Subject: Self-driving floor scrubber for shops and hotels

Hello,

We clean supermarkets, offices and hotels under contract and can't staff the night shifts. We need a self-driving floor scrubber that also sweeps and vacuums. We would take 1,500 a year.

It works between shelves and parks under counters, so keep it within 560 mm wide, 650 mm long and 700 mm high. Two people must be able to lift it into a van: 70 kg at most with empty tanks. In one pass it should scrub a strip of at least 270 mm and sweep at least 440 mm, at 0.7 m/s or faster, and leave the floor fit to walk on within a minute. It needs at least 7 litres of clean water and room for 5 litres of dirty water.

We want two hours of cleaning per charge; our charging plan allows an average draw of 480 W. Some sites have 6 degree ramps, and it must hold still on one with the power off. It must never drive down a staircase, and it has to pass IEC 63327.

Our docking station already exists. It charges 25.6 V packs at up to 20 A through two contacts, 45 x 12 mm, at 391 and 415 mm above the floor. It fills through a round 31 mm port at 317 mm, drains through a 51 x 44 mm opening at 208 mm, and sends its homing beam at 480 mm. All are on the robot's centreline, at the rear.

Night staff have no tools, so whatever clogs must come out by hand.

The works cost should stay under 3,200 euros. A maker of cleaning machines will build it. Tooling has to pay back within three years, there is no money for press dies, and assembly is by hand.

Regards,
Operations, contract cleaning

The designer's answer:

**What has to stand in line on the floor**

I size for 70 kg plus 8 kg of water. On 6 degrees that is 78 x 9.81 x sin 6° = 80 N along the slope. The other hard cases are a jammed roller, full suction on a tank lid, and the foot of a ramp, where a wheel can lose the floor.

The order from the front is side brushes, brush roller, drive wheels, scrubbing tool, squeegee. The driven wheels sit at mid-length, so the machine turns about its own middle; at the tail they would swing the whole length across an aisle.

For scrubbing, a disc is the obvious choice, but a 270 mm strip needs a 270 mm disc. Two counter-rotating microfibre rollers of 68 mm, 75 mm apart, fit under a hood 152 mm long. With them the machine is 590 mm long; with the disc it would be 590 - 152 + 270 = 708 mm, over the limit. The rollers are 300 mm long. Two side brushes sweep 490 mm and feed the brush roller.

The height limit settles the tanks. Clean tank, waste tank and dust box stand on one level above the machinery. Putting the 146 mm clean tank on top of the others would take the 600 mm machine to about 746 mm. The battery, 9 kg, lies low between the wheels.

The frame is two 4 mm plates of S355 steel on four sawn aluminium posts. A large moulded chassis would save screws, but it needs a costly mould and still wants metal at the wheels. Laser-cut and bent sheet needs no dies, and 4 mm gives an M4 thread one diameter of depth.

**Keeping two tyres on the floor**

With three casters carrying the body, fixed wheels would hang at the foot of a ramp. The casters touch the floor 202 mm ahead of the axle and 147 mm behind it, so a 6 degree ramp lifts the body 202 x tan 6° x 147/349 = 8.9 mm over the tyres. Each wheel therefore rides on a sprung arm that droops 10.7 mm.

The spring puts 137 N on each tyre, before the wheel's own weight. With a grip of 0.6 the pair pull 2 x 137 x 0.6 = 164 N, against 80 N of slope and some 23 N of rolling drag. At full droop the load falls to 69 N and the pull to 83 N.

A motor fixed to its arm would upset this. At its 12 N m peak, the reaction over a 58 mm arm shifts the tyre load by 207 N, more than the spring gives. So the axle turns in bushes in the milled aluminium arm, and a steel lever and an acetal link take the reaction to the frame as a parallelogram. At 48 mm the link carries 12/0.048 = 250 N.

The wheels are bought 165 mm hub motors with bearings, seal, encoder and brake. Slope and rolling drag ask (80 + 23) x 0.0825 / 2 = 4.2 N m each, against 4 rated and 12 peak. The spring-applied brake gives 8 N m against 3.3 on the ramp.

**Tools that float, and come out by hand**

Each tool hangs on two guide rods in ball bushings. A self-locking 200 N actuator lifts it by a shoulder and lowers it through a spring that adds 11 N, so the tool rests on the floor and not on the screw. The mop deck rises 37 mm, which brings the hood's lip from 33 to 70 mm, just enough for a 68 mm roller to roll out.

One 0.3 N m motor drives both mops through a brass pinion and moulded gears at 6:1, and an idler makes the rear one turn the other way. The deck presses with about 47 N. At a friction of 0.5 that asks 47 x 0.5 x 0.034 = 0.8 N m, and the drive gives 1.7. With a roller jammed it peaks at 3.3, which puts 3.3/0.024 = 138 N on a moulded tooth. The tooth's strength has to be worked out, and the driver's current limit set by it. The brush has the same motor with a 2:1 belt. All three rollers share core, dog, spindles and bearings, which saves moulds and set-ups.

The hoods are sawn from aluminium extrusion, because their section is constant; the mops' hood has its water channel and wringing lips in that section. Each idle end plate comes off by one knob. The squeegee is about 400 mm long, wider than the mops, and slides out to the rear once two knobs are eased. The rear skirt snaps on studs. A screw would hold each side brush too, but night staff have no key for it, so the brush snaps onto its hub with three hooks, and a pull downward frees it.

A cross moulded in the squeegee's port stops strings and long pieces ahead of the suction hose, where a hand can clear them once the squeegee is out. Its 1.2 mm bars take about a ninth of the port's opening.

**Two kinds of dirt, two air paths**

One blower for both would be cheaper, but damp air would cake the dust filter. So a dry path runs from the brush through a bag and filter, and a wet path from the squeegee through the waste tank, each with its own 15 kPa blower and 29 mm bore hose or duct.

That suction puts 15 kPa x 0.262 x 0.225 m = 880 N on the waste tank's lid. Two curved baffles moulded on the tank floor end 1 mm below the lid, so the gasket seals first and the baffles then hold lid and floor apart. Tank and lid are glass-filled polypropylene. The clean tank is two polypropylene halves, hot-plate welded.

The covers are moulded in ABS and PC-ABS. Formed sheet would have cheaper tools, but every screw boss would have to be glued on by hand, on 1,500 machines a year.

**Wiring, building, servicing**

The hub motors' cables leave through their hollow axles, and leads to the lifted tools hang in loops. Where leads pass the decks they run in rubber grommets. A safety relay watches the stop button and the bumper edge and cuts every drive. The computer stays on.

Assembly goes upward from the base plate: running gear, lifts and tool decks, battery and electrics, upper deck with blowers, mast, side covers, tanks and lid. The front cover, rear panel and front skirt follow, then side brushes, casters and squeegee, and the rear skirt closes it. Four screws free the rear panel, for access to fuse, pumps and valves.

**Against the brief**

The model that follows still lacks the changes called for below, and must not be released without them.

- Size: met. 504 mm wide over the side pods, 590 long from side brushes to squeegee casters, 600 high, or about 630 with the larger battery called for below.
- Mass: met, but lifting is missed. The specification is 53.8 kg; my sum of the pieces with harness is nearer 60, or 62 with the larger battery, so the first machine must be weighed. It has no pair of carrying handles. Four fold-down handles must be bolted to the steel frame, and the lift by two people then tested. The covers hide the frame all round, so the handles' places, clear of the side pods, and their openings in the covers have to be worked out.
- Strip and sweep: met, 300 and 490 mm.
- Speed: to be tested. The drives give 0.8 m/s on the level, at 93 rpm, but the 0.7 m/s set for stairs only just meets the brief. If the stair test asks for less, the speed is missed, and the front sensors must look farther ahead.
- Water: met, 8 L clean and about 6 L dirty. The waste tank is the smaller, so a full switch stops the feed.
- Dry within a minute: to be tested.
- Two hours at 480 W: missed once the battery has aged, and to be tested with a new one. 25.6 V x 37.5 Ah = 960 Wh is just enough with a new battery and leaves no reserve for ageing. At full speed the two blowers alone could draw 2 x 300 = 600 W, so the controller must run both at part speed. To last two hours at 80% of its capacity the pack must have 960/0.8 = 1,200 Wh, or 47 Ah, which adds about 2 kg and a quarter of its 115 mm height. The blowers leave no room for that, so the upper deck, tanks and top must rise by about 30 mm. How covers, rear panel and leads follow, while the dock's heights stay, has to be worked out.
- Ramp: to be tested. Climbs must be short, since the motors run above their rating; the buyer must be asked how long the ramps are. With the tools dragging I estimate 5.4 N m. At the foot the wheels droop 8.9 of their 10.7 mm, which leaves a spring load of 137 - 68 x 8.9/10.7 = 80 N on each tyre. The wheels' own weight adds about 40 N of pull, so the pair give 2 x 80 x 0.6 + 40 = 136 N. The whole machine on the slope needs 103 N with the tools raised and about 131 N with them down, and at the foot it needs less, as the rear casters still stand on the level. At a wet grip of 0.4 the pull is only 91 N, so the foot must be tried wet, with the tools down. On the slope it is (2 x 137 + 67) x 0.4 = 136 N against 131, too close for an estimate, so stronger wheel springs have to be worked out. The brakes have torque to hold it; the tyres' wet grip is part of the same test.
- Stairs: to be tested. The front sensors see the floor 280 mm ahead of the caster. From 0.8 m/s stopping takes about 190 mm dry, but at a wet grip of 0.4 about 260 mm. That margin is too thin, so the controller must hold the speed to 0.7 m/s, for at most 260 x 0.7/0.8 = 228 mm. Down ramps the speed must be lower still, as the test shows. In reverse the rear sensors lead the casters by only 206 - 147 = 59 mm, so there the limit must be 0.8 x 59/260 = 0.18 m/s.
- IEC 63327: to be tested.
- Docking station: met in size and place. Contacts, ports and receiver are at the given heights, and the charging leads are laid out for 20 A. The model takes the upper contact as plus, which the buyer has yet to confirm.
- Clearing by hand: missed in part. Rollers, side brushes, squeegee, bag and waste tank need no tools, but the suction hose, the dust duct and the 1 mm water jets stay in the machine. Whether the cross in the squeegee's port keeps the hose open is to be tested. A strainer ahead of the jets, cleared by hand, must keep them open; its place and the loss of flow have to be worked out. The brush hood's dust port needs a cross too, within a hand's reach once the roller is out.
- Cost: not costed. Die-free sheet, shared roller parts and bought hub motors serve it; some forty moulds work against it. Parts and labour must be costed before release.
- Tooling and labour: no press dies for sheet metal, only extrusion dies for the hoods and roller core and steel-rule dies for foam and rubber, and hand assembly throughout. The moulds' payback is not costed, and must be, over 3 x 1,500 = 4,500 machines.

One more weakness stays open: changing the battery means taking off the upper deck, which makes it a workshop job. The buyer must be asked whether that will do.

design.py (build123d, millimetres) builds the pieces and their assembly, and ends with product, the parts list, where each made piece names the folder of its shop programs. Its other words: bodies: what moves as one, the first standing still; joins: how the copies of a body hold; joints: a tree, each at 0 in the pose drawn; stops: copies that meet at the end of a range; loops: pins that close a linkage; couples: gears, screws, belts and cables; rolls: how it runs on the floor; springs: their two ends; cables: drawn only; order: each copy with the way it comes from, and how far; show: about six seconds of the product at work; along: threaded on before the wire is fixed; carries: the load of its use; yearly: how many are made in a year; spec: the ratings, loads, sizes and flows of such a product; drives: what moves each axis. Part 1 of 5:

FILE: design.py
"""Autonomous floor scrubber and vacuum. +x is its right side, +y is forward, the floor is z = 0."""

import math
from functools import cache

from build123d import *
from build123d.topology.shape_core import SkipClean


# ---- Skin: control polygons of half plans, from the middle of the rear round to the middle of the front
RIM_PLAN = [(0, -267), (79, -264), (150, -262), (193, -242), (219, -202), (228, -146), (228, -61), (227, 40), (221, 137), (212, 211), (184, 258), (136, 282), (69, 289), (0, 290)]
FOOT_PLAN = [(0, -267), (76, -264), (158, -261), (209, -243), (236, -204), (241, -147), (241, -60), (239, 40), (232, 137), (222, 211), (192, 259), (141, 281), (71, 289), (0, 290)]
SKIRT_PLAN = [(0, -279), (79, -276), (168, -272), (217, -255), (244, -212), (251, -146), (251, -60), (249, 40), (242, 136), (231, 216), (200, 266), (148, 288), (72, 295), (0, 297)]
PLAN_HALF, PLAN_MIDDLE = (228, 278), 12
RIM_Z, RIM_FALL = 500, 0.07  # the rim's height at y = 0, and its fall toward the front
RIM = Plane((0, 0, RIM_Z), x_dir=(1, 0, 0), z_dir=(0, RIM_FALL, 1))
FOOT_Z, SHELL_BOTTOM = 80, 91
FACET = (9, 14)  # inset and height of the bevel above the rim
CROWN_INSET, CROWN_H, CROWN_POWER, BROW = 174, 43, 5, 8  # the dome levels out that far in; the bevel is wider by BROW at the front
WALL, THIN, SEAM = 3, 2.5, 0.8
LOW_SEAM, HIGH_SEAM, SEAM_RAMP = 4, 14, (-8, 40)  # heights of the lid's seam above the rim, and where it climbs
SHELL_SPLIT, LID_BACK = -11, -198
LID_PLAY = 1.8  # the lid's seam opens by that much toward the rear, so that a press trips its openers
PANEL_HALF, PANEL_FOOT_HALF, PANEL_STEP = 147, 128, 142
SKIRT_Z, SKIRT_STEP, SKIRT_EDGE, SKIRT_TOP, SKIRT_SPLIT = 35, 52, 76, 90, -196
EDGE_Z, EDGE_FROM, EDGE_LEAD = (56, 72), 180, 75  # the safety edge
SKIRT_NOTCH = [(134, 30), (143, 68, 5), (187, 68, 5), (196, 30)]
FRONT_SKIRT_POSTS, SKIRT_HOLE = [(222, -100), (214, 108), (95, 268)], 5.2  # the holes for M4 leave room for the moulding's shrinkage
SKIRT_STUDS, STUD_D, STUD_BARB = [(36, -240), (186, -227)], 5.5, 0.4  # the rear skirt snaps onto their shoulders
HATCH = [(69, 30), (71, 75, 3), (159, 75, 3), (161, 30)]  # the brush's way out through the right side of the skirt
DOOR_Y, DOOR_Z, DOOR_T, DOOR_GAP, DOOR_PEGS = (54, 177), (37.5, 75.5), 2, 0.3, [(y, z) for y in (61, 170) for z in (44.5, 66)]
FACE = (95, 344, 450)  # half width, bottom and top of the display's window
FRONT_FOOT_X, FLANK_FOOT_Y, FLANK_TOP_Y, DROP_X, DROP_Z = 156, 92, 15, 170, 200  # the front shell's countersunk screws and drop sensors

# ---- Top fittings
DOME_Y, DOME_R, BEZEL_TOP, BEZEL_R, BEZEL_GAP, LID_CORNER = -182, 33, 567, 48, 2.5, 4
BEZEL_SCREWS = [(42 * math.cos(math.radians(a)), 42 * math.sin(math.radians(a))) for a in (90, 210, 330)]
STOP_Y, ISLAND_R, ISLAND_TOP, ISLAND_FOOT, WELL_FLOOR = -84, 48.5, 552, 539, 537
ISLAND_SCREWS, STRIP_SCREWS = [(34, -128)], [(132, -214), (58, -210)]
BUTTON_X, BUTTON_PITCH, BUTTON_Y, BUTTON_SINK = 66, 23.5, -228, 0.6
POD_AT, POD_TURN, POD_LEAN, POD_FACE = (244, -166, 429), 40, 15, (74, 48)
POD_FOOT_AT, POD_FOOT, POD_WINDOW = (205, -141, 423), (154, 110), (-12, 20)
POD_SCREWS, POD_WIRE, POD_SEAT = [(-141, 440), (-158, 411)], (-174, 420), 224

# ---- Rear panel: places are (x, z); depths are distances behind y = 0
BACK, BACK_R, PANEL_TOP = 266, 1550, 522
GRIP = [(-92, 526), (-47, 495, 12), (47, 495, 12), (92, 526)]
TOP_SCREW, FOOT_SCREW, CORNER_SCREW = (32, 506), (46, 130), (138, 130)
SENSOR_Z, SENSOR_SLOT = 480, (33, 11)
BAR_HALF, BAR_Z, BAR_FLOOR, BAR_FITTINGS, BAR_PINHOLE = 122, (429, 465), 256, [(70, 447), (107, 447)], (13, 447)
CONTACT, CONTACT_Z, CONTACT_FLOOR, CONTACT_SCREW = (45, 12, 10), (391, 415), 259, 13
LUG_SPACER, LUG_BARREL = 4, (8, 11)  # the barrel of a contact's terminal: how far under the screw, and its length
CELL, CELL_COLUMN, CELL_ROW = 3.2, 5.3, 11.5  # honeycomb: corner radius and pitches
SPEAKER_AT, SPEAKER_EARS, SPEAKER_SEAT = (81, 392), 44, 248
DOCK_HALF, DOCK_Z, DOCK_BEVEL, DOCK_FACE = 47, (168, 364), 6.5, 259.5
DOCK_SCREWS, FILL_Z, FILL_D, DRAIN_Z, DRAIN_BOX = [(33.5, 186), (33.5, 254), (33.5, 335)], 317, 31, 208, (51, 44)
COVER_HALF, COVER_Z, COVER_T, COVER_PEGS = 143, (144, 242), 2, [(62, 236), (134, 236), (62, 149), (108, 149)]
VENT_WINDOWS = [(x, z, width) for x, width in ((64, 21), (89, 21), (123, 32)) for z in (175, 212)]  # behind the vent cover

# ---- Frame
BASE_Z, BASE_T, DECK_Z, FRAME_T, SHEET = 120, 4, 332, 4, 3  # sheets that are tapped M4 are one diameter thick
BASE_TOP, DECK_TOP = BASE_Z + BASE_T, DECK_Z + FRAME_T
POST, POSTS = 20, [(203.5, 158), (203.5, -185)]
BLOCK, BLOCK_L, BLOCK_SCREW = 12, 20, 14  # the blocks that take the shells' countersunk screws
TAB_Z, SIDE_TAB, FRONT_TAB, REAR_TAB = 353, 218, 262, 238
SIDE_SCREWS, FRONT_SCREW, FRONT_SEAT, MAST_SCREWS = (-150, -40), 130, FRONT_TAB + 12, (20, 120)
MAST_TOP, MAST_END, LIDAR_SCREW, BUTTON_WIRE = 528, -56, 20, (44, -220)
FACE_WEB, FACE_FOOT_SCREW, DISPLAY_AT, CAMERA_AT = 253, (60, 234), (55, 409), (35, 358)
HINGE_X, HINGE_AXIS, HINGE_SCREW, HINGE_LEAF_Z, HINGE_ROWS, HINGE_PAD, LID_SWING = 45, (276, 482), 13, 461, (240, 224), 503, 75
LID_REST, LID_FOOT, OPENER_D = (90, -172), 528, 12
RAIL, RAIL_Y, RAIL_SCREW = (116, 10, 12), -251, 22
BOARD_PANEL_Y, BOARD_PANEL_Z, BOARD_PANEL_SCREWS = POSTS[0][1] + POST / 2, (180, 320), (195, 305)
POWER_BOARD, CONTROL_BOARD, BOARD_Z, BOARD_INSET, BOARD_RISE = (120, 100), (150, 100), 255, 5, 10
POWER_X, CONTROL_X, TOOL_DRIVER_X, FUSE_BLOCK_X, PLUG_PITCH = -122, 24, 152, -126, 12
POWER_PLUGS = (["battery", "socket", "safety relay", "computer", "control board"], ["switch"])  # along the lower and the upper edge
CONTROL_PLUGS = (["logic", "24 V", "right side brush", "brush lift", "mop lift", "squeegee lift", "feed pump", "drain pump", "feed valve", "fill valve", "left side brush"],
                 ["right buttons", "right side", "blowers", "dock sensor", "floor", "safety", "CAN", "level", "lid", "left side", "left buttons"])
BOARD_COVER, BOARD_COVER_X, BOARD_COVER_LUGS, LEAD_WAY = (294, 116, 36), -42, [(-137, -65), (137, -65), (153, 45)], 17
BATTERY, BATTERY_PAD, PAD_FOAM, BATTERY_PLUG, STRAP_SCREW = (300, 160, 115), 3, 4.5, (100, 85), 167  # the strap squeezes the pads by a third
BATTERY_STOP, STOP_SCREW = (90, 10, 18), 30
BATTERY_STOPS = [(0, s * (BATTERY[1] + BATTERY_STOP[1] + 1) / 2) for s in (1, -1)]

# ---- Running gear
WHEEL_D, WHEEL_W, TRACK = 165, 40, 400
AXLE_Z, PIVOT_Y, LIMIT_Y, ARM_SWING = WHEEL_D / 2, 58, 31, 10.6
CARRIER_HALF, CARRIER_SCREWS = 149, [(120, 26), (120, 62)]
SHAFT_D, AXLE_D, AXLE_FLATS, ARM_T, BUSH_FLANGE, END_FLOAT = 12, 16, 12, 20, 1, 0.2
ARM_X = CARRIER_HALF + END_FLOAT + BUSH_FLANGE
ARM_MIDDLE, ARM_CLIP = ARM_X + ARM_T / 2, ARM_X + ARM_T + BUSH_FLANGE + END_FLOAT
SHAFT_HALF, CLIP_GROOVE = 175, 1.25
ARM_HALF, ARM_BORES, LEAD_IN = 17, [(0, SHAFT_D + 2), (LIMIT_Y - PIVOT_Y, 25), (-PIVOT_Y, AXLE_D + 2)], 0.5  # for the pivot's bushes, the travel stop and the axle's bushes
# Arm, lever and link form a parallelogram: the motor's reaction goes into the frame, and neither driving nor braking changes the load on the tyre
LEVER, LINK_W, LINK_PIN, AXLE_END = 48, 8, 8, ARM_T + 14
LINK_Z, LINK_X = AXLE_Z - LEVER, CARRIER_HALF - SHEET
SPRING_Y, TAIL_Z, TAIL_T, SEAT_FLANGE, SEAT_FLOOR, SEAT_H = -32, 56, 12, 2, 3, 8
WHEEL_SPRING = dict(wire=2.2, outer=22, active_coils=10, free_length=93.5, fitted_length=BASE_Z - TAIL_Z - 2 * SEAT_FLANGE)  # 137 N on each tyre, and 69 N at full droop
FRONT_CASTER, FRONT_CASTER_D, FRONT_TRAIL, FRONT_CASTER_H, PAD_D, PAD_SCREWS = (0, 226), 75, 24, 98, 60, [(12, 20), (12, -20)]
CASTERS, CASTER_D, CASTER_TRAIL, CASTER_H, CASTER_POST_D = [(215, -135), (-215, -135)], 40, 12, 56, 30

# ---- Roller decks: places on a side plate are (y from the deck's middle, z)
BRUSH_Y, MOP_Y, MOP_PITCH = 115, -132.5, 75
ROLLER_R, ROLLER_L, CORE_D, CORE_L = 34, 300, 32, 293.5
HOOD_HALF, HOOD_TOP, MOP_LIP, PLATE_T = 151, 74, 33, 10
BEARING, BEARING_SEAT, SEAL_D, MOTOR_PILOT = (22, 7), 21.98, 15, 22.2  # a 608 bearing and its N7 seat; seats for its lip seal and a NEMA 17 spigot
MOP_AXES, BRUSH_AXES = [(MOP_PITCH / 2, ROLLER_R), (-MOP_PITCH / 2, ROLLER_R)], [(0, ROLLER_R)]
MOP_PORTS, BRUSH_PORTS, CHANNEL_Z, CHANNEL_D, FEED_X = [(65, 66), (-65, 66)], [(35, 58), (-35, 58)], 53, 5, -62
MOP_KNOB, MOP_PIN, BRUSH_KNOB, BRUSH_PIN, PLATE_PIN = MOP_PORTS[1], MOP_PORTS[0], BRUSH_PORTS[0], (-26, 68), 5  # an idle plate comes off by one knob, and frees its rollers
DRIP_D, DRIP_X, DRIP_FALL = 1, range(-125, 126, 50), 40  # the jets fall at that angle onto both rollers
WRINGER = (7.2, 42)  # the tips of two lips that stand 2.7 into the rising pile, under the jets
FLAP_BULBS, FLAP_BULB, FLAP_H, FRONT_FLAP_HALF = [(-37.3, 16.5), (37.3, 19.5)], 4, 16.3, 105  # the rear flap sweeps the floor; the side brushes feed in past the ends of the front one
MODULE, PINION_TEETH, WHEEL_TEETH, IDLER_TEETH, ROLLER_TEETH, BACKLASH = 1, 18, 54, 24, 48, 0.15
LAY_AT = (MODULE * IDLER_TEETH / 2, ROLLER_R + math.sqrt((MODULE * (IDLER_TEETH + ROLLER_TEETH) / 2) ** 2 - (MOP_PITCH / 2 - MODULE * IDLER_TEETH / 2) ** 2))
IDLER_AT = (-LAY_AT[0], LAY_AT[1])
MOP_MOTOR_AT = (LAY_AT[0], LAY_AT[1] + MODULE * (PINION_TEETH + WHEEL_TEETH) / 2)
FIRST_MESH, SECOND_MESH, COVER_DEPTH = (10.5, 17), (17.5, 23.5), 16.5
BELT_PITCH, BELT_W, BELT_Z, SMALL_PULLEY, LARGE_PULLEY, PULLEY_SCREW = 3, 6, 12.5, 20, 40, 21.5
BRUSH_MOTOR_AT = (0, ROLLER_R + 63.8)  # centres for a belt of 219
MOTOR_SCREWS = [(a * 15.5, b * 15.5) for a in (1, -1) for b in (1, -1)]  # NEMA 17 face
GEAR_CASE = [(-66, 6, 28), (66, 6, 28), (66, 50, 20), (38, 79), (38, 120, 10), (-14, 120, 10), (-14, 77), (-36, 73, 10), (-66, 54, 20)]
BELT_CASE = [(-24.5, 9.5, 24), (24.5, 9.5, 24), (24.5, 122, 8), (-24.5, 122, 8)]
GEAR_CASE_SCREWS, BELT_CASE_SCREWS = [(0, 14), (12, 112), (-31.5, 64)], [(0, 66), (0, 115)]
SPINDLE_D, SPINDLE_FLAT, COLLAR, DOG_L, PINION_HUB, GEAR_BUSH = 8, 2.5, (11, 2), 8, (12, 11), (8, 6)
SIDE_BRUSH_AT, SIDE_BRUSH_R, SIDE_MOTOR_Z, SIDE_SHAFT_Z, SIDE_BRACKET_SCREW, HUB_HEX = (160, 216), 85, 56, 41, (11, -46), 7
DRIVE_HEX, DRIVE_HEX_Z = 12, (44, 51)
HOOK_R, HOOK_T, HOOK_W = 16, 1.2, 6  # three hooks hold each ring of tufts on its hub

# ---- Squeegee
SQUEEGEE_Y, SQUEEGEE_R, SQUEEGEE_ARC, SQUEEGEE_W, SQUEEGEE_TOP = -241.5, 1000, 11.3, 27, 34
BLADE_T, BLADE_H, BLADE_FREE, BAND_T, BAND_Z, BLADE_BOLT_Z, BLADE_BOLTS = 2, 31, 14, 1, (16, 30), 23, (-10.3, -6.3, -2, 2, 6.3, 10.3)
TONGUE_AT, TRAIL_WHEEL_D, TRAIL, TRAIL_H, TRAIL_STEM, KNOB_X = (165, -276), 20, 3, 26, 16.5, (-145, 145)
BLADE_PRESS = 2.5  # the casters hang that far above the blades' edges, which fold over until they land; two nuts on each stem take up 3 of wear
CARRIER_TOP, YOKE_SPACER, YOKE_T, PORT_D, PORT_GASKET = SQUEEGEE_TOP + SHEET, 15, 4, 34, 3
YOKE_Z = CARRIER_TOP + YOKE_SPACER
YOKE_TOP = YOKE_Z + YOKE_T

# ---- Lifts: (x, y, foot of the guide rods)
LIFTS = {"brush": (0, BRUSH_Y + 28, HOOD_TOP), "mop": (0, MOP_Y, HOOD_TOP), "squeegee": (85, -220, YOKE_TOP)}
STROKE = {"brush": 30, "mop": 40, "squeegee": 30}  # the raised mop hood lets its rollers roll out under its lip
SINK, RISE = {"brush": 5, "mop": 3, "squeegee": 5}, 8  # a lowered tool stands on the floor, and can sink or ride up that far
ROD_D, ROD_X, ROD_THREAD, ROD_RELIEF, BRIDGE_Z, BUSHING_SCREW, ACTUATOR_SCREW = 10, 32, 10, 2.5, 220, 14.5, 23
LIFT_SPRING = dict(wire=0.9, outer=11, active_coils=6, free_length=32, fitted_length=20)  # adds 11 N to a tool's weight

# ---- Air and water
WASTE_X, WASTE_W, DUST_X, DUST_W, BIN_Y, BIN_L, BIN_Z, BIN_H = -60, 262, 134, 114, 93.5, 225, 342, 150  # the waste tank holds 6 L under its float
WET_X, DRY_X, STRAP_W, STRAP_OUT = -84, 111, 20, 3.25  # the two air paths; a bin's strap, and how far outside the rim it runs
BIN_WALL, SQUEEZE, FOAM_SQUEEZE = 3.5, 0.4, 0.8  # the bins bear 15 kPa; rubber and foam are drawn that far into what they grip
WASTE_IN, WASTE_OUT, DUST_IN, DUST_OUT, WASTE_DRAIN = (WET_X, 10), (WET_X, 90), (DRY_X, BRUSH_Y), (DRY_X, 20), (-150, 60)
AIR_PORTS, SUCTION_AT = [WASTE_IN, WASTE_OUT, DUST_IN, DUST_OUT], (WET_X, -235)
CUFFS, DRAIN_AT = [SUCTION_AT, DUST_IN], (WASTE_DRAIN[0] - WASTE_X, WASTE_DRAIN[1] - BIN_Y)
STUB_D, STUB_TOP, DUCT_D, DUCT_Z, DUCT_RUN, CUFF_HOLE = 28, 140, 32, (128, 339), 266, 36
STANDPIPE_D, STANDPIPE_DRAFT, WASTE_PIPE, DUST_PIPE, GASKET_T = 29, 0.6, 130, 24, 2
WASTE_SUNK, DUST_SUNK, BIN_GRIP = 6, 8, 14  # how deep each lid's middle is sunk, and the top of its rib above its underside
BAFFLE_R, BAFFLE_ARC, BAFFLE_ROOT, BAFFLE_PLAY = 36, 100, 4, 1  # two curved baffles beside the float end that far under the lid, so the gasket seals first
PROBE_D, PROBE_LENGTH = 8, 140  # the stem of the clean tank's level sensor
TANK, TANK_Y, TANK_SEAM, TANK_PORTS, TANK_NECK = (376, 176, 146), -124, 138, [(50, -130), (90, -130)], (125, -105)
TUB, TUB_DROP, TUB_DRAFT, TUB_SCREWS, LID_SENSOR_AT, LEVEL_SENSOR_AT = (390, 235), 8, 1.5, [(178, 60), (135, 190)], (-150, -150), (-125, -124)
TUB_HOLE = 5  # for M4, with room for the moulding's shrinkage
TUB_DRAIN, SPILL_HOLE, FULL_Z, GUTTER_R, GUTTER_Z = (-180, 100), (-196, 100), BIN_Z + 112, 42, BIN_Z + TANK[2] + GASKET_T  # what is spilt at the filler runs down a gutter into the tub, and from there to the floor
BLOWER_DROP, OUTLET, OUTLET_END = 16, (-32, -28), 58  # from the deck to its screws' heads; its outlet as (x, z), and how far that reaches to the rear
BLOWER_EARS = [(52 * math.cos(math.radians(a)), 52 * math.sin(math.radians(a))) for a in (70, 190, 310)]
EXHAUST, EXHAUST_DEPTH, EXHAUST_AT = (-146, -102, 155, 327), (254, 232), (-124, DECK_Z + OUTLET[1])  # the duct on the rear panel: its edges, its rim and its face, and its inlet
FILL_VALVE_AT, WASTE_VALVE_AT, RELAY_AT, FLOOR_SENSORS, BUNG_D = (0, -180), (-180, -60), (125, 228), [(204, 135), (204, -206)], 16
UNIT_SIZES = {"computer": (100, 76, 42), "wheel driver": (100, 76, 32), "tool driver": (60, 100, 30), "fuse block": (100, 50, 30), "safety relay": (72, 30, 40), "pump": (90, 40, 45), "valve": (30, 24, 45), "contactor": (44, 32, 55), "fuse": (40, 20, 22), "diode": (40, 20, 22)}
BASE_UNITS = [("computer", -78, 225), ("wheel driver", 78, 225), ("pump", -135, -118), ("pump", -135, -168), ("valve", -36, -199), ("contactor", 140, -172), ("fuse", 45, -178), ("diode", 163, -215)]
ROUND_HOLE, WIRE_HOLE, BASE_WIRE_HOLE, DECK_WIRE_HOLES = 16, (44, 16, 8), (0, 102), [(60, -216), (-60, -216), (0, -216), (-110, 236)]
BASE_ROUND_HOLES = [(FEED_X, MOP_Y), (0, 266), SPILL_HOLE]

ADD, CUT, KEEP = Mode.ADD, Mode.SUBTRACT, Mode.INTERSECT
FLOOR, SIDE, REAR = Plane.XY, Plane.YZ, Plane.XZ
FRONT = Plane((0, 0, 0), x_dir=(-1, 0, 0), z_dir=(0, 1, 0))
UP, DOWN, RIGHT, LEFT, AHEAD, ASTERN = (0, 0, 1), (0, 0, -1), (1, 0, 0), (-1, 0, 0), (0, 1, 0), (0, -1, 0)
ORIGIN, SIDES = [(0, 0)], (1, -1)


# ---- Sketches and features
def both(points):
    """Each point and its mirror image."""
    return [(s * p[0], *p[1:]) for p in points for s in (1, -1)]


def symmetric(half):
    """An outline from its right half."""
    return [*half, *[(-p[0], *p[1:]) for p in reversed(half) if p[0]]]


def shifted(points, by):
    return [(p[0] + by[0], p[1] + by[1], *p[2:]) for p in points]


def rect(x0, x1, y0, y1, r=0):
    return [(x0, y0, r), (x1, y0, r), (x1, y1, r), (x0, y1, r)]


def centred(w, h, r=0, at=(0, 0)):
    return shifted(rect(-w / 2, w / 2, -h / 2, h / 2, r), at)


def hexagon(r, at=(0, 0)):
    return [(at[0] + r * math.cos(k * math.pi / 3), at[1] + r * math.sin(k * math.pi / 3)) for k in range(6)]


def polar(r, degrees):
    return r * math.cos(math.radians(degrees)), r * math.sin(math.radians(degrees))


def outline(corners):
    """A sketch from corners (x, y) or (x, y, radius)."""
    points, stops, edges = [Vector(*c[:2]) for c in corners], [], []
    for k, p in enumerate(points):
        a, b = (points[k - 1] - p).normalized(), (points[(k + 1) % len(points)] - p).normalized()
        r, half = corners[k][2] if len(corners[k]) > 2 else 0, math.radians(a.get_angle(b)) / 2
        stops.append((p + a * r / math.tan(half), p + (a + b).normalized() * r * (1 / math.sin(half) - 1), p + b * r / math.tan(half)) if r else (p,))
    for here, after in zip(stops, stops[1:] + stops[:1]):
        if len(here) == 3:
            edges.append(Edge.make_three_point_arc(*here))
        if (after[0] - here[-1]).length > 1e-6:
            edges.append(Edge.make_line(here[-1], after[0]))
    face = Face(Wire(edges))
    return face if face.normal_at().Z > 0 else -face


def pad(corners, start, end, on=FLOOR, draft=0, mode=ADD):
    """Extrudes an outline from start to end above a plane; with draft it narrows on the way."""
    face = on.offset(start) * outline(corners)
    return extrude(face if end > start else -face, amount=abs(end - start), taper=draft, mode=mode)


def pegs(points, d, start, end, on=FLOOR, draft=0, mode=ADD):
    """Round bosses from start to end above a plane; with draft they narrow on the way."""
    height, way = abs(end - start), on.z_dir * math.copysign(1, end - start)
    planes = [Plane(on.from_local_coords((x, y, start)), on.x_dir, way) for x, y in points]
    tip = d / 2 - height * math.tan(math.radians(draft))
    return add([Solid.make_cone(d / 2, tip, height, p) if draft else Solid.make_cylinder(d / 2, height, p) for p in planes], mode=mode)


def holes(points, d, start, end, on=FLOOR, draft=0):
    pegs(points, d, start, end, on, draft, CUT)


def turned(profile, at=(0, 0), on=FLOOR, mode=ADD):
    """Revolves an outline of (radius, height) about the plane's normal."""
    place = on.location * Pos(*at)
    return revolve(place * (Plane.XZ * outline(profile)), axis=Axis.Z.located(place), mode=mode)


def flatted(d, flat, start, end, mode=ADD):
    """A round with one flat on its +y side."""
    half = math.sqrt(d * d / 4 - flat * flat)
    rim = Wire([Edge.make_three_point_arc((-half, flat, start), (0, -d / 2, start), (half, flat, start)), Edge.make_line((half, flat, start), (-half, flat, start))])
    extrude(Face(rim), amount=end - start, dir=UP, mode=mode)


def folded(path, t):
    """The section of a sheet of thickness t along a path of square corners, bent at an inner radius of t."""
    points, left, right = [Vector(*p) for p in path], [], []
    ways = [(b - a).normalized() for a, b in zip(points, points[1:])]
    for p, before, after in zip(points, ways[:1] + ways, ways + ways[-1:]):
        turn = round(before.cross(after).Z)
        side = Vector(0, 0, 1).cross(before + after if turn else before) * t / 2
        left.append((*tuple(p + side)[:2], {0: 0, 1: t, -1: 2 * t}[turn]))
        right.append((*tuple(p - side)[:2], {0: 0, 1: 2 * t, -1: t}[turn]))
    return right + left[::-1]


def gear(teeth):
    """An involute spur gear at 20 degrees, with a tooth on +x."""
    pitch, edges = MODULE * teeth / 2, []
    base, tip, root = pitch * math.cos(math.radians(20)), pitch + MODULE, pitch - 1.25 * MODULE
    involute = lambda r: math.tan(a := math.acos(min(base / r, 1))) - a
    half = lambda r: math.degrees((math.pi * MODULE / 2 - BACKLASH) / (2 * pitch) + involute(pitch) - involute(r))
    low, step = max(base, root), 360 / teeth
    for k in range(teeth):
        flanks = [[polar(r, k * step + s * half(r)) for r in (low, (low + tip) / 2, tip)] for s in (-1, 1)]
        feet = [polar(root, k * step - half(root)), polar(root, k * step + half(root)), polar(root, (k + 1) * step - half(root))]
        edges += [Edge.make_three_point_arc(*f) for f in flanks] + [Edge.make_line(flanks[0][2], flanks[1][2]), Edge.make_line(feet[1], feet[2])]
        edges += [Edge.make_line(foot, f[0]) for foot, f in zip(feet, flanks) if low > root]
    return Face(Wire.combine(edges)[0])


def meshed(at, teeth, phase, other_at, other_teeth):
    """The angle at which a gear meshes with one that is turned by phase."""
    line = math.degrees(math.atan2(other_at[1] - at[1], other_at[0] - at[0]))
    return line + 180 + 180 / other_teeth + (line - phase) * teeth / other_teeth


def aim(point, way):
    """A place whose z axis points that way."""
    return Plane(point, z_dir=way).location


def ears(kind, at=(0, 0)):
    return shifted(both([(UNIT_SIZES[kind][0] / 2 + 6, 0)]), at)


def spaced(count):
    """Places of that many plugs in a row."""
    return [(k - (count - 1) / 2) * PLUG_PITCH for k in range(count)]


def sockets(kind):
    return spaced(UNIT_SIZES[kind][0] // PLUG_PITCH)


def rim_z(y):
    return RIM_Z - RIM_FALL * y


# ---- The skin, from which shells, lid and strip are cut
def ring(plan, inset, height, brow=0):
    """A closed section: the plan drawn in by inset, at the height that a function of y gives."""
    drawn_in = lambda y: (y - PLAN_MIDDLE) / PLAN_HALF[1] * (inset + brow * (y > PLAN_MIDDLE))
    points = [(x * (1 - inset / PLAN_HALF[0]), y - drawn_in(y)) for x, y in symmetric(plan)]
    poles = [(x, y, height(y)) for x, y in points[-1:] + points[:-1]]
    return Wire([Edge.make_bspline(poles, range(len(poles) + 1), 3, periodic=True)])


def level(plan, inset, z):
    return ring(plan, inset, lambda y: z)


def above_rim(inset, h, brow=BROW):
    return ring(RIM_PLAN, inset, lambda y: rim_z(y) + h, brow)


def sewn(*lofts):
    """One solid from lofts that meet at creases."""
    sides = [face for sections in lofts for face in Shell.make_loft(sections).faces()]
    solid = Solid(Shell([Face(lofts[0][0]), *sides, Face(lofts[-1][-1])]))
    return solid if solid.volume > 0 else Solid(solid.wrapped.Reversed())


def inward(rows, depth):
    """Rows of (inset, height) moved into the skin by depth."""
    normals = [Vector(b[1] - a[1], a[0] - b[0]).normalized() for a, b in zip(rows, rows[1:])]
    mitres = [(m + n) / (1 + m.dot(n)) for m, n in zip(normals[:1] + normals, normals + normals[-1:])]
    return [(d + m.X * depth, h + m.Y * depth) for (d, h), m in zip(rows, mitres)]


@cache
def hull(depth=0):
    """The flared wall and the bevel above it, that far under the surface."""
    _, corner, top = inward([(0, -10), (0, 0), (FACET[0] * 1.3, FACET[1] * 1.3)], depth)
    wall = []
    for s in (0, 0.25, 0.5, 0.75, 1):
        plan = [tuple(f + (r - f) * s ** 3 for f, r in zip(foot, rim)) for foot, rim in zip(FOOT_PLAN, RIM_PLAN)]
        wall.append(ring(plan, depth, lambda y: FOOT_Z - depth + (rim_z(y) + corner[1] - FOOT_Z + depth) * s))
    return sewn(wall, [wall[-1], above_rim(*top, BROW * 1.3)])


@cache
def crown(depth=0):
    """The bevel and the domed top, that far under the surface."""
    dome = [(FACET[0] + (CROWN_INSET - FACET[0]) * k / 11, CROWN_H - (CROWN_H - FACET[1]) * (1 - k / 11) ** CROWN_POWER) for k in range(12)]
    foot, *rows = inward([(0, 0), *dome], depth)
    rings = [above_rim(*row) for row in rows]
    return sewn([above_rim(*foot, 0), rings[0]], rings)


def below_seam(gap, play=0):
    """Seen from the side: all that lies under the lid's seam, raised by gap, and by play more at the lid's rear."""
    line = [(-320, LOW_SEAM), (SEAM_RAMP[0], LOW_SEAM), (SEAM_RAMP[1], HIGH_SEAM), (320, HIGH_SEAM)]
    return [(320, 0), (-320, 0), *[(y, rim_z(y) + h + gap + play * (HINGE_AXIS[0] - y) / (HINGE_AXIS[0] - LID_BACK)) for y, h in line]]


def on_surface(solid, point, way):
    """Where a ray first meets a solid, and the outward normal there."""
    spot, normal = min(solid.find_intersection_points(Axis(point, way)), key=lambda hit: (hit[0] - Vector(point)).length)
    return spot, normal * math.copysign(1, -normal.dot(Vector(way)))


@cache
def back(depth=0, half=PANEL_HALF + 20):
    """All that lies ahead of the rear panel's face, that far under it."""
    r = BACK_R - depth
    edge = BACK_R - BACK - math.sqrt(r * r - half * half)
    rim = [Edge.make_three_point_arc((-half, edge), (0, depth - BACK), (half, edge)), *Wire.make_polygon([(half, edge), (half, -200), (-half, -200), (-half, edge)], close=False).edges()]
    return Solid.extrude(Face(Wire(rim)), (0, 0, 600))


@cache
def skirt_body(depth=0):
    rows = [(SKIRT_PLAN, depth, SKIRT_Z - depth), (SKIRT_PLAN, 0.4 + depth, SKIRT_STEP - depth / 4), (SKIRT_PLAN, 1.2 + depth, SKIRT_STEP + 1.5 - depth / 4),
            (SKIRT_PLAN, 1.8 + depth, SKIRT_EDGE - depth / 3), (FOOT_PLAN, depth / 2 - 1, SKIRT_TOP - depth)]
    rings = [level(*row) for row in rows]
    return sewn(*zip(rings, rings[1:]))


def prism(plan, inset, start, end):
    return Solid.extrude(Face(level(plan, inset, start)), (0, 0, end - start))


@cache
def button_seats():
    found = [on_surface(crown(), (x, y, 600), DOWN) for x, y in both([(BUTTON_X + k * BUTTON_PITCH, BUTTON_Y) for k in range(3)])]
    return [Plane(spot - normal * BUTTON_SINK, z_dir=normal) for spot, normal in found]


@cache
def shell_seat(point, way):
    """Where a ray meets the shells: the plane on their outside, and how thick they are there."""
    outer, normal = on_surface(hull(), point, way)
    out = Vector(normal.X, normal.Y).normalized()
    return Plane(outer, x_dir=Vector(UP).cross(out), z_dir=out), (on_surface(hull(WALL), outer, -out)[0] - outer).length


def screw_seats():
    """The countersunk screws in the side shells' rear tabs, and in the front shell at its foot and on its flanks."""
    low, high = BASE_TOP + BLOCK / 2, DECK_TOP + BLOCK / 2
    return [shell_seat(point, way) for rays in ([((s * CORNER_SCREW[0], -300, low), AHEAD) for s in SIDES], [((s * FRONT_FOOT_X, 320, low), ASTERN) for s in SIDES],
                                                *[[((s * 300, y, z), (-s, 0, 0)) for s in SIDES] for y, z in ((FLANK_FOOT_Y, low), (FLANK_TOP_Y, high))]) for point, way in rays]


def block_places():
    return [seat.offset(-wall - 0.2).location for seat, wall in screw_seats()]


def block_screws():
    """Six through the base plate, then two through the upper deck."""
    return [tuple((place * Pos(0, 0, -BLOCK_SCREW)).position)[:2] for place in block_places()]


def drop_seats():
    return [shell_seat((x, 320, DROP_Z), ASTERN)[0] for x in (DROP_X, 0, -DROP_X)]


def countersink(seat):
    """For an ISO 10642 M3 screw, whose head lies 0.3 under the surface."""
    turned([(0, -6), (1.7, -6), (1.7, -1.96), (4.66, 1), (0, 1)], on=seat, mode=CUT)


def boss_holes(points, d, start, on, skin):
    """Cores bosses out, from start on their plane up to the wall under a skin."""
    for x, y in points:
        spot, _ = on_surface(skin, on.from_local_coords((x, y, 700)), -on.z_dir)
        holes([(x, y)], d, start, on.to_local_coords(spot).Z - THIN, on, draft=0.6)


def honeycomb(x, top, columns, rows):
    return [(x + i * CELL_COLUMN, top - (j + i % 2 / 2) * CELL_ROW) for i in range(columns) for j in range(rows)]


def cells(through, blind=()):
    """Cuts honeycomb cells into the rear face; the blind ones are 1.2 deep."""
    floors = [(p, 250) for p in through] + [(p, BACK - p[0] ** 2 / (2 * BACK_R) - 1.2) for p in blind]
    extrude([REAR.offset(floor) * outline(hexagon(CELL, p)) for p, floor in floors], amount=20, mode=CUT)


def cover_outline(grow):
    (z0, z1), inner, low = COVER_Z, DOCK_HALF + 2 - grow, DOCK_Z[0] - 2 + grow
    return symmetric([(COVER_HALF + grow, z0 - grow, 20 + grow), (COVER_HALF + grow, z1 + grow, 2), (inner, z1 + grow, 1.5), (inner, low, 12 - grow)])


def exhaust_outline(grow):
    x0, x1, z0, z1 = EXHAUST
    return rect(x0 - grow, x1 + grow, z0 - grow, z1 + grow, 5 + grow)


def dock_outline(grow):
    return rect(-DOCK_HALF - grow, DOCK_HALF + grow, DOCK_Z[0] - grow, DOCK_Z[1] + grow, 11 + grow)


def bar_outline(grow):
    return rect(-BAR_HALF - grow, BAR_HALF + grow, BAR_Z[0] - grow, BAR_Z[1] + grow, 6 + grow)


def pod_plane():
    """The right pod's sloping face."""
    along, across = Vector(0, *polar(1, POD_TURN)), Vector(0, *polar(1, POD_TURN + 90))
    lean = math.radians(POD_LEAN)
    return Plane(POD_AT, x_dir=along, z_dir=Vector(math.cos(lean), 0, 0) + across * math.sin(lean))


@cache
def pod_body(depth=0):
    top = pod_plane().offset(-depth)
    foot = Plane(POD_FOOT_AT, x_dir=top.x_dir, z_dir=RIGHT)
    sections = [foot * outline(centred(POD_FOOT[0] - 3 * depth, POD_FOOT[1] - 2.8 * depth, 38 - depth)), top * outline(centred(POD_FACE[0] + 2 - 1.2 * depth, POD_FACE[1] + 2 - 1.2 * depth, 11 - depth))]
    return Solid.make_loft([s.outer_wire() for s in sections], ruled=True)


# ---- Covers
def lid_screws():
    return both([(HINGE_X + s * HINGE_SCREW, y) for y in HINGE_ROWS for s in (1, -1)])


def make_lid():
    with BuildPart() as lid:
        add(crown())
        add(crown(WALL), mode=CUT)
        pad(below_seam(SEAM * 0.75, LID_PLAY), -260, 260, SIDE, mode=CUT)
        with BuildSketch(FLOOR.offset(480)) as rear_edge:
            add(outline(rect(-260, 260, -300, LID_BACK + SEAM)))
            with Locations((0, DOME_Y)):
                Circle(BEZEL_R + BEZEL_GAP)
            fillet(rear_edge.vertices().filter_by_position(Axis.Y, LID_BACK, LID_BACK + 2 * SEAM).filter_by_position(Axis.X, -60, 60), LID_CORNER)
        extrude(amount=120, mode=CUT)
        pad(centred(2 * ISLAND_R + 2, 2 * ISLAND_R + 2 + 140, ISLAND_R + 1, (0, STOP_Y - 70)), 500, 600, mode=CUT)
        with BuildPart():
            pegs(lid_screws(), 7.8, HINGE_PAD, 530, draft=-0.7)
            add(crown(WALL / 2), mode=KEEP)
            boss_holes(lid_screws(), 3.3, HINGE_PAD, FLOOR, crown())
        with BuildPart():  # feet that rest on the openers
            pegs(both([LID_REST]), 11.6, LID_FOOT, 570, draft=-0.6)
            holes(both([LID_REST]), 8.8, LID_FOOT, 570, draft=0.6)
            add(crown(WALL / 2), mode=KEEP)
    return lid.part


def shell(region):
    """The wall between skirt and lid, within a region of the plan."""
    with BuildPart() as wall:
        add(hull())
        add(hull(WALL), mode=CUT)
        pad(region, SHELL_BOTTOM, 600, mode=KEEP)
        pad(below_seam(-SEAM / 2), -260, 260, SIDE, mode=KEEP)
    return wall.part


def make_front_shell(drilled=True):
    screws = both([(FRONT_SCREW, TAB_Z)])
    with BuildPart() as front:
        add(shell(rect(-260, 260, SHELL_SPLIT + SEAM / 2, 320)))
        with BuildPart():
            pegs(screws, 10, FRONT_TAB, 290, FRONT, draft=-0.7)
            pegs(screws, 13.5, FRONT_SEAT - THIN, 290, FRONT, draft=-0.7)
            add(hull(WALL / 2), mode=KEEP)
        holes(screws, 4.8, FRONT_TAB, 290, FRONT, draft=0.6)
        holes(screws, 8.4, FRONT_SEAT, 290, FRONT, draft=-0.7)
        pad(rect(-FACE[0], FACE[0], FACE[1], FACE[2], 22), 270, 300, FRONT, mode=CUT)
        if drilled:
            for seat, _ in screw_seats()[2:]:
                countersink(seat)
            for seat in drop_seats():
                holes(ORIGIN, BUNG_D, -6, 1, seat)
    return front.part


def make_face_window():
    with BuildPart() as window:
        pad(rect(-FACE[0] - 7, FACE[0] + 7, FACE[1] - 5, FACE[2] + 7, 27), 270, 300, FRONT)
        add(hull(WALL + 0.05), mode=KEEP)
        add(hull(WALL + 2), mode=CUT)
    return window.part


@cache
def make_right_shell(drilled=True):
    screws = [(y, TAB_Z) for y in SIDE_SCREWS]
    with BuildPart() as side:
        add(shell(rect(PANEL_FOOT_HALF + SEAM / 2, 260, -300, SHELL_SPLIT - SEAM / 2)))
        pad(rect(0, PANEL_HALF + SEAM / 2, PANEL_STEP - SEAM / 2, 600), 200, 300, REAR, mode=CUT)
        with BuildPart():
            pegs(screws, 8, SIDE_TAB, 250, SIDE, draft=-0.7)
            pegs(POD_SCREWS, 7, POD_SEAT, 250, SIDE, draft=-0.7)
            add(hull(WALL / 2), mode=KEEP)
        boss_holes(screws, 3.25, SIDE_TAB, SIDE, hull())
        holes(POD_SCREWS, 3.3, POD_SEAT, 250, SIDE)
        holes([POD_WIRE], 8, POD_SEAT - 10, 250, SIDE)
        if drilled:
            countersink(screw_seats()[0][0])
    return side.part


def make_left_shell(drilled=True):
    with BuildPart() as side:
        add(make_right_shell(drilled).mirror(SIDE))
    return side.part


@cache
def make_right_pod(drilled=True):
    with BuildPart() as pod:
        add(pod_body())
        add(pod_body(THIN), mode=CUT)
        pad(rect(150, POD_FOOT_AT[0] + 1, -300, 0), 300, 550, mode=CUT)
        with BuildPart():
            pegs(POD_SCREWS, 6.5, 220, 260, SIDE, draft=-0.7)
            add(pod_body(THIN / 2), mode=KEEP)
        boss_holes(POD_SCREWS, 2.6, 220, SIDE, pod_body())
        add(hull(), mode=CUT)
        if drilled:  # the range sensor's window
            holes([(POD_WINDOW[0], 0)], POD_WINDOW[1], -2 * THIN, 1, pod_plane())
    return pod.part


def make_left_pod(drilled=True):
    with BuildPart() as pod:
        add(make_right_pod(drilled).mirror(SIDE))
    return pod.part


def make_pod_face():
    with BuildPart() as face:
        pad(centred(*POD_FACE, 10), 0, 2, draft=25)
    return face.part


def make_rear_strip(drilled=True):
    screws = both(STRIP_SCREWS)
    with SkipClean(), BuildPart() as strip:
        add(crown())
        add(crown(WALL), mode=CUT)
        pad(rect(-260, 260, -300, LID_BACK - SEAM), 480, 600, mode=KEEP)
        pad(below_seam(SEAM * 0.75), -260, 260, SIDE, mode=CUT)
        holes([(0, DOME_Y)], 2 * (BEZEL_R + BEZEL_GAP), 500, 600)
        with BuildPart():
            pegs(screws, 7.5, MAST_TOP, 570, draft=-0.7)
            add(crown(WALL / 2), mode=KEEP)
        boss_holes(screws, 3.25, MAST_TOP, FLOOR, crown(0.5))
        for seat in button_seats():
            turned([(0, -WALL), (8.5, -WALL), (9.5, -1.6), (0, -1.6)], on=seat)
            turned([(0, 0), (7.1, 0), (8.1, 2), (0, 2)], on=seat, mode=CUT)
            if drilled:
                holes(ORIGIN, 12.2, -WALL - 1, 1, seat)
    return strip.part

def make_island():
    """Its origin is on the floor under the stop button."""
    dome, bosses = (0, DOME_Y - STOP_Y), shifted(both(ISLAND_SCREWS), (0, -STOP_Y))
    top = Plane((0, 0, ISLAND_TOP), x_dir=(1, 0, 0), z_dir=(0, RIM_FALL, 1))
    plan = lambda r: [(-r, -77 + ISLAND_R - r), (r, -77 + ISLAND_R - r), (r, r, r - 0.1), (-r, r, r - 0.1)]
    with BuildPart() as island:
        pad(plan(ISLAND_R), ISLAND_FOOT, 565, draft=1)
        holes([dome], 2 * BEZEL_R + 1, ISLAND_FOOT, 565, draft=-1)
        pad(plan(ISLAND_R - 1.1), 0, -25, top, draft=-45, mode=KEEP)  # the top, with a bevel on its edge
        with BuildPart(mode=CUT):
            pad(plan(ISLAND_R - THIN), ISLAND_FOOT - 1, 565, draft=1)
            holes([dome], 2 * (BEZEL_R + THIN) + 1, ISLAND_FOOT - 1, 565, draft=-1)
            pad(centred(200, 300), -THIN, 30, top, mode=CUT)
        with BuildPart():
            turned([(0, WELL_FLOOR - THIN), (31.5, WELL_FLOOR - THIN), (42, WELL_FLOOR + 20), (0, WELL_FLOOR + 20)])
            pegs(bosses, 7.5, MAST_TOP, 560, draft=-0.7)
            turned([(17.2, MAST_TOP), (18.8, MAST_TOP), (19, WELL_FLOOR - 1), (17, WELL_FLOOR - 1)])  # a blow on the stop button goes through this ring into the mast
            pad(centred(200, 300), -THIN / 2, 30, top, mode=CUT)
        turned([(0, WELL_FLOOR), (30, WELL_FLOOR), (40.5, WELL_FLOOR + 22), (0, WELL_FLOOR + 22)], mode=CUT)
        holes(ORIGIN, 16.2, WELL_FLOOR - 5, WELL_FLOOR + 1)
        holes(bosses, 3.25, MAST_TOP, ISLAND_TOP, draft=0.6)
    return island.part


def make_bezel():
    """Its origin is the dome's centre."""
    r, foot = BEZEL_R, MAST_TOP - BEZEL_TOP
    with BuildPart() as bezel:
        turned([(31.5, -6), (31.5, -3.5), (36.7, -3.5), (36.9, 0), (r - 4, 0), (r - 0.6, -3.5), (r, -31), (r - THIN, -31), (r - 3.1, -4.5), (r - 5, -THIN), (39.4, -THIN), (39.2, -6)])
        pegs(BEZEL_SCREWS, 6.8, foot, -2.3, draft=-0.6)
        holes(BEZEL_SCREWS, 3.35, foot, -3, draft=0.55)
    return bezel.part


def make_dome():
    with BuildPart() as dome:
        with BuildSketch(Plane.XZ):
            Circle(DOME_R)
            Circle(DOME_R - 2, mode=CUT)
            Rectangle(DOME_R, DOME_R, align=Align.MIN, mode=KEEP)
            Polygon((DOME_R - 2, 0), (DOME_R - 1.9, -3.5), (36.5, -3.5), (36.4, -1.2), (DOME_R + 0.1, -1.2), (DOME_R, 0), align=None)
        revolve(axis=Axis.Z)
    return dome.part


def grip_plane():
    return Plane((0, 1 - BACK, GRIP[1][1]), x_dir=(1, 0, 0), z_dir=(0, -1, 0.22))


def make_rear_panel():
    """Four screws from outside free it, as the hatch to fuse, pumps and valves."""
    top_screws, foot_screws, dock_screws = both([TOP_SCREW]), both([FOOT_SCREW]), both(DOCK_SCREWS)
    half, foot_half, step = PANEL_HALF - SEAM / 2, PANEL_FOOT_HALF - SEAM / 2, PANEL_STEP + SEAM / 2
    sx, sz = SPEAKER_AT
    ears_at = both([(sx + s * SPEAKER_EARS, sz) for s in (1, -1)])
    vents = [(x, z) for x, z in honeycomb(35, 421, 17, 6) if z > 360 and (x > 52 or z > 371)]
    open_vents = [(x, z) for x, z in vents if math.hypot((x - sx) / 37, (z - sz) / 31) < 1]
    edge = symmetric([(foot_half, SHELL_BOTTOM), (foot_half, step), (half, step), (half, PANEL_TOP)])
    with BuildPart() as panel:
        add(back())
        add(back(WALL), mode=CUT)
        with BuildPart():  # the backs of recesses, and bosses
            pad([(-98, 526), (-48, 492, 14), (48, 492, 14), (98, 526)], 240, 270, REAR)
            pad(centred(400, 200), -30, -THIN, grip_plane(), mode=CUT)
            pad(dock_outline(THIN - DOCK_BEVEL + 0.5), DOCK_FACE - WALL - THIN, 270, REAR, draft=-30)
            pad(bar_outline(THIN), BAR_FLOOR, 270, REAR, draft=-1)
            pad(centred(SENSOR_SLOT[0] + 5, SENSOR_SLOT[1] + 5, 7.9, (0, SENSOR_Z)), 257, 270, REAR, draft=-20)
            for z in CONTACT_Z:
                pad(centred(CONTACT[0] + 5.4, CONTACT[1] + 5.4, 2, (0, z)), CONTACT_FLOOR - THIN, 270, REAR, draft=-1)
            pegs(top_screws, 10, REAR_TAB + FRAME_T, 270, REAR, draft=-3)
            pegs(foot_screws, 11, RAIL[1] / 2 - RAIL_Y, 270, REAR, draft=-3)
            pegs(dock_screws, 6.5, 247, 258, REAR, draft=-0.7)
            pegs(ears_at, 6, SPEAKER_SEAT, 270, REAR, draft=-0.7)
            add(back(WALL - 0.5), mode=KEEP)
        with BuildPart():
            pad(cover_outline(2.8), 240, 270, REAR)
            for x in (94, -94):
                pad(centred(32, 22, 10.9, (x, COVER_Z[1])), 240, 270, REAR)
            add(back(WALL - 0.5), mode=KEEP)
            add(back(COVER_T + THIN), mode=CUT)
        pad(edge, 230, 280, REAR, mode=KEEP)
        with BuildPart():  # a flat land for the exhaust duct
            pad(exhaust_outline(0), EXHAUST_DEPTH[0], 270, REAR, draft=-1)
            pad(exhaust_outline(-1.8), EXHAUST_DEPTH[0], 270, REAR, draft=1, mode=CUT)
            add(back(WALL - 0.5), mode=KEEP)
        with BuildPart(mode=CUT):
            pad(GRIP, 240, 270, REAR)
            pad(centred(400, 200), -30, 0, grip_plane(), mode=CUT)
        with BuildPart(mode=CUT):
            pad(cover_outline(0.4), 240, 270, REAR)
            for x in (94, -94):
                pad(centred(26, 16, 7.9, (x, COVER_Z[1])), 240, 270, REAR)
            add(back(COVER_T), mode=CUT)
        pad(dock_outline(-DOCK_BEVEL), DOCK_FACE, 270, REAR, draft=-45, mode=CUT)
        pad(dock_outline(-DOCK_BEVEL), DOCK_FACE - WALL, DOCK_FACE, REAR, mode=CUT)
        pad(rect(-29, 29, DRAIN_Z - 26, FILL_Z + 19, 4), 240, 260, REAR, mode=CUT)
        pad(bar_outline(0), BAR_FLOOR, 270, REAR, draft=-1, mode=CUT)
        pad(centred(*SENSOR_SLOT, 5.4, (0, SENSOR_Z)), 250, 262, REAR, mode=CUT)
        pad(centred(*SENSOR_SLOT, 5.4, (0, SENSOR_Z)), 262, 270, REAR, draft=-38, mode=CUT)
        for z in CONTACT_Z:
            pad(centred(CONTACT[0] + 0.3, CONTACT[1] + 0.3, 0, (0, z)), CONTACT_FLOOR, 270, REAR, draft=-1, mode=CUT)
            pad(centred(CONTACT[0] + 6, CONTACT[1], 5.9, (0, z)), BACK - 1, 270, REAR, draft=-1, mode=CUT)
            holes(both([(CONTACT_SCREW, z)]), 4.5, 250, 260, REAR)
            holes([(0, z)], 10, 250, 260, REAR)  # for the brass spacer under the cable's terminal
        for x, z, width in both(VENT_WINDOWS):
            pad(centred(width, 32, 3, (x, z)), 250, 270, REAR, mode=CUT)
        holes(top_screws, 4.4, REAR_TAB, 270, REAR, draft=-0.6)
        holes(foot_screws, 4.5, 230, 270, REAR)
        holes(top_screws, 8.2, 258, 270, REAR, draft=-1)
        holes(foot_screws, 8.2, 263, 270, REAR)
        holes(dock_screws, 2.4, 240, 262, REAR)
        holes(ears_at, 2.3, SPEAKER_SEAT, SPEAKER_SEAT + 9, REAR)
        holes(both(COVER_PEGS), 7, 250, 270, REAR)
        cells(both(open_vents), both([v for v in vents if v not in open_vents]))
    return panel.part


def make_vent_cover():
    vents = [(x, z) for x, z in honeycomb(53 - 2 * CELL_COLUMN, 227, 19, 7) if z > 154 and (x < 134 or z > 162) and (x > DOCK_HALF + 5 or z < DOCK_Z[0])]
    with BuildPart() as cover:
        pad(cover_outline(0), 240, 280, REAR)
        add(back(), mode=KEEP)
        add(back(COVER_T), mode=CUT)
        with BuildPart():  # pegs
            pegs(both(COVER_PEGS), 3.9, 250, 270, REAR, draft=-0.7)
            add(back(1), mode=KEEP)
            add(back(COVER_T + 4.5), mode=CUT)
        cells(both(vents))
    return cover.part


def make_exhaust_duct():
    """It spreads the water blower's air over two windows behind the vent cover."""
    rim, face = EXHAUST_DEPTH
    with BuildPart() as duct:
        pad(exhaust_outline(0), rim, face, REAR, draft=1)
        pad(exhaust_outline(-THIN), rim, face + WALL, REAR, draft=1, mode=CUT)
        holes([EXHAUST_AT], CUFF_HOLE, face, face + WALL, REAR)
    return duct.part


def make_dock_plate():
    """Its origin is on the floor under its face; z points to the rear."""
    (w, h), port = DRAIN_BOX, (0, FILL_Z)
    with BuildPart() as plate:
        pad(dock_outline(-DOCK_BEVEL - 0.3), -WALL, 0)
        pad(centred(w + 4, h + 4, 3, (0, DRAIN_Z)), -WALL, -23, draft=1)
        pad(centred(w, h, 1.5, (0, DRAIN_Z)), 0, -21, draft=1, mode=CUT)
        pegs([(0, DRAIN_Z - 10)], 13, -23, -38, draft=1)  # sockets into which the PVC tubes are cemented
        holes([(0, DRAIN_Z - 10)], 8.4, -20, -38, draft=0.6)
        turned([(0, -WALL), (FILL_D / 2 + 2, -WALL), (FILL_D / 2 + 1.8, -10), (5.3, -22), (5, -34), (0, -34)], port)
        turned([(0, 0), (FILL_D / 2, 0), (FILL_D / 2 - 0.2, -9.2), (3.15, -21.2), (3, -34), (0, -34)], port, mode=CUT)
        for at in both(DOCK_SCREWS):
            turned([(0, -WALL), (1.7, -WALL), (1.7, -1.9), (3, -0.6), (3.3, 0), (0, 0)], at, mode=CUT)
    return plate.part


def make_port_bar():
    with BuildPart() as bar:
        pad(bar_outline(-0.2), BAR_FLOOR, 270, REAR, draft=1)
        pad(bar_outline(-2.2), BAR_FLOOR, 270, REAR, draft=-1, mode=CUT)
        add(back(0.3), mode=KEEP)
        pad(bar_outline(THIN), BAR_FLOOR - 2, BAR_FLOOR, REAR)
        holes(BAR_FITTINGS, 12.2, 250, 260, REAR)
        holes(both([BAR_PINHOLE]), 3, 250, 260, REAR)
    return bar.part


def make_charge_contact():
    length, width, depth = CONTACT
    with BuildPart() as contact:
        pad(rect(-width / 2, width / 2, 0, depth, 1.5), -length / 2, length / 2, SIDE)
        holes(both([(CONTACT_SCREW, 0)]) + ORIGIN, 4, 0, 6.6)
        holes(both([(CONTACT_SCREW, 0)]) + ORIGIN, 3.3, 0, 8)
    return contact.part


def skirt(region, lugs=(), forks=None):
    with SkipClean(), BuildPart() as part:
        add(skirt_body())
        add(skirt_body(WALL), mode=CUT)
        with BuildPart(mode=CUT):  # the opening, less a lug under each post or the forks
            add(prism(FOOT_PLAN, 9, SKIRT_TOP - WALL - 1, SKIRT_TOP + 1))
            if lugs:
                holes(lugs, 24, SKIRT_EDGE, SKIRT_TOP + 2)
            if forks:
                add(forks, mode=CUT)
        pad(region, 0, 200, mode=KEEP)
    return part.part


@cache
def door_seats():
    """Where the door's cups sit: so deep that their flanges clear the slanting wall."""
    hits = [on_surface(skirt_body(), (300, y, z), LEFT) for y, z in DOOR_PEGS]
    return [at - Vector(5 * math.tan(math.acos(abs(normal.X))), 0, 0) for at, normal in hits]


def make_front_skirt(drilled=True):
    posts = both(FRONT_SKIRT_POSTS)
    with SkipClean(), BuildPart() as front:
        add(skirt(rect(-280, 280, SKIRT_SPLIT + SEAM / 2, 320), posts))
        pegs(posts, 16.5, SKIRT_TOP, BASE_Z, draft=1.5)
        holes(posts, 11.7, SKIRT_TOP - WALL, BASE_Z - THIN, draft=1.5)
        holes(posts, SKIRT_HOLE, SKIRT_TOP, BASE_Z)
        pad(HATCH, 225, 260, SIDE, mode=CUT)
        if drilled:  # for the safety edge's lead and the door's cups
            holes([(-EDGE_LEAD, sum(EDGE_Z) / 2)], 5, 280, 300, FRONT)
            holes(DOOR_PEGS, 7, 228, 260, SIDE)
    return front.part


def make_brush_door():
    with BuildPart() as door:
        pad(rect(*DOOR_Y, *DOOR_Z, 4), 220, 260, SIDE)
        add(skirt_body(-DOOR_T - DOOR_GAP), mode=KEEP)
        add(skirt_body(-DOOR_GAP), mode=CUT)
        for seat in door_seats():
            pegs([(seat.Y, seat.Z)], 3.9, seat.X + 2, seat.X - 4.5, SIDE, draft=0.7)
            holes([(seat.Y, seat.Z)], 2, seat.X - 4.5, seat.X + 0.5, SIDE, draft=1)
    return door.part


def make_rear_skirt():
    """It pulls off to the rear by hand, for the squeegee and the mops."""
    r, throat = STUD_D / 2 + 0.1, STUD_D / 2 - STUD_BARB
    with BuildPart() as forks:
        for at, root in zip(both(SKIRT_STUDS), (19, 19, 15.5, 15.5)):  # a fork for each stud
            pad(shifted(symmetric([(r + 3, -root), (r + 3, 6, 1)]), at), SKIRT_EDGE, SKIRT_TOP + 2)
            pad(shifted(symmetric([(throat, -9, 2), (throat, 3), (r + 1.2, 6.5)]), at), SKIRT_EDGE, SKIRT_TOP + 2, mode=CUT)
            holes([at], 2 * r, SKIRT_EDGE, SKIRT_TOP + 2)
    with SkipClean(), BuildPart() as rear:
        add(skirt(rect(-280, 280, -320, SKIRT_SPLIT - SEAM / 2), forks=forks.part))
        for s in (1, -1):
            pad([(s * p[0], *p[1:]) for p in SKIRT_NOTCH], 240, 300, REAR, mode=CUT)
    return rear.part
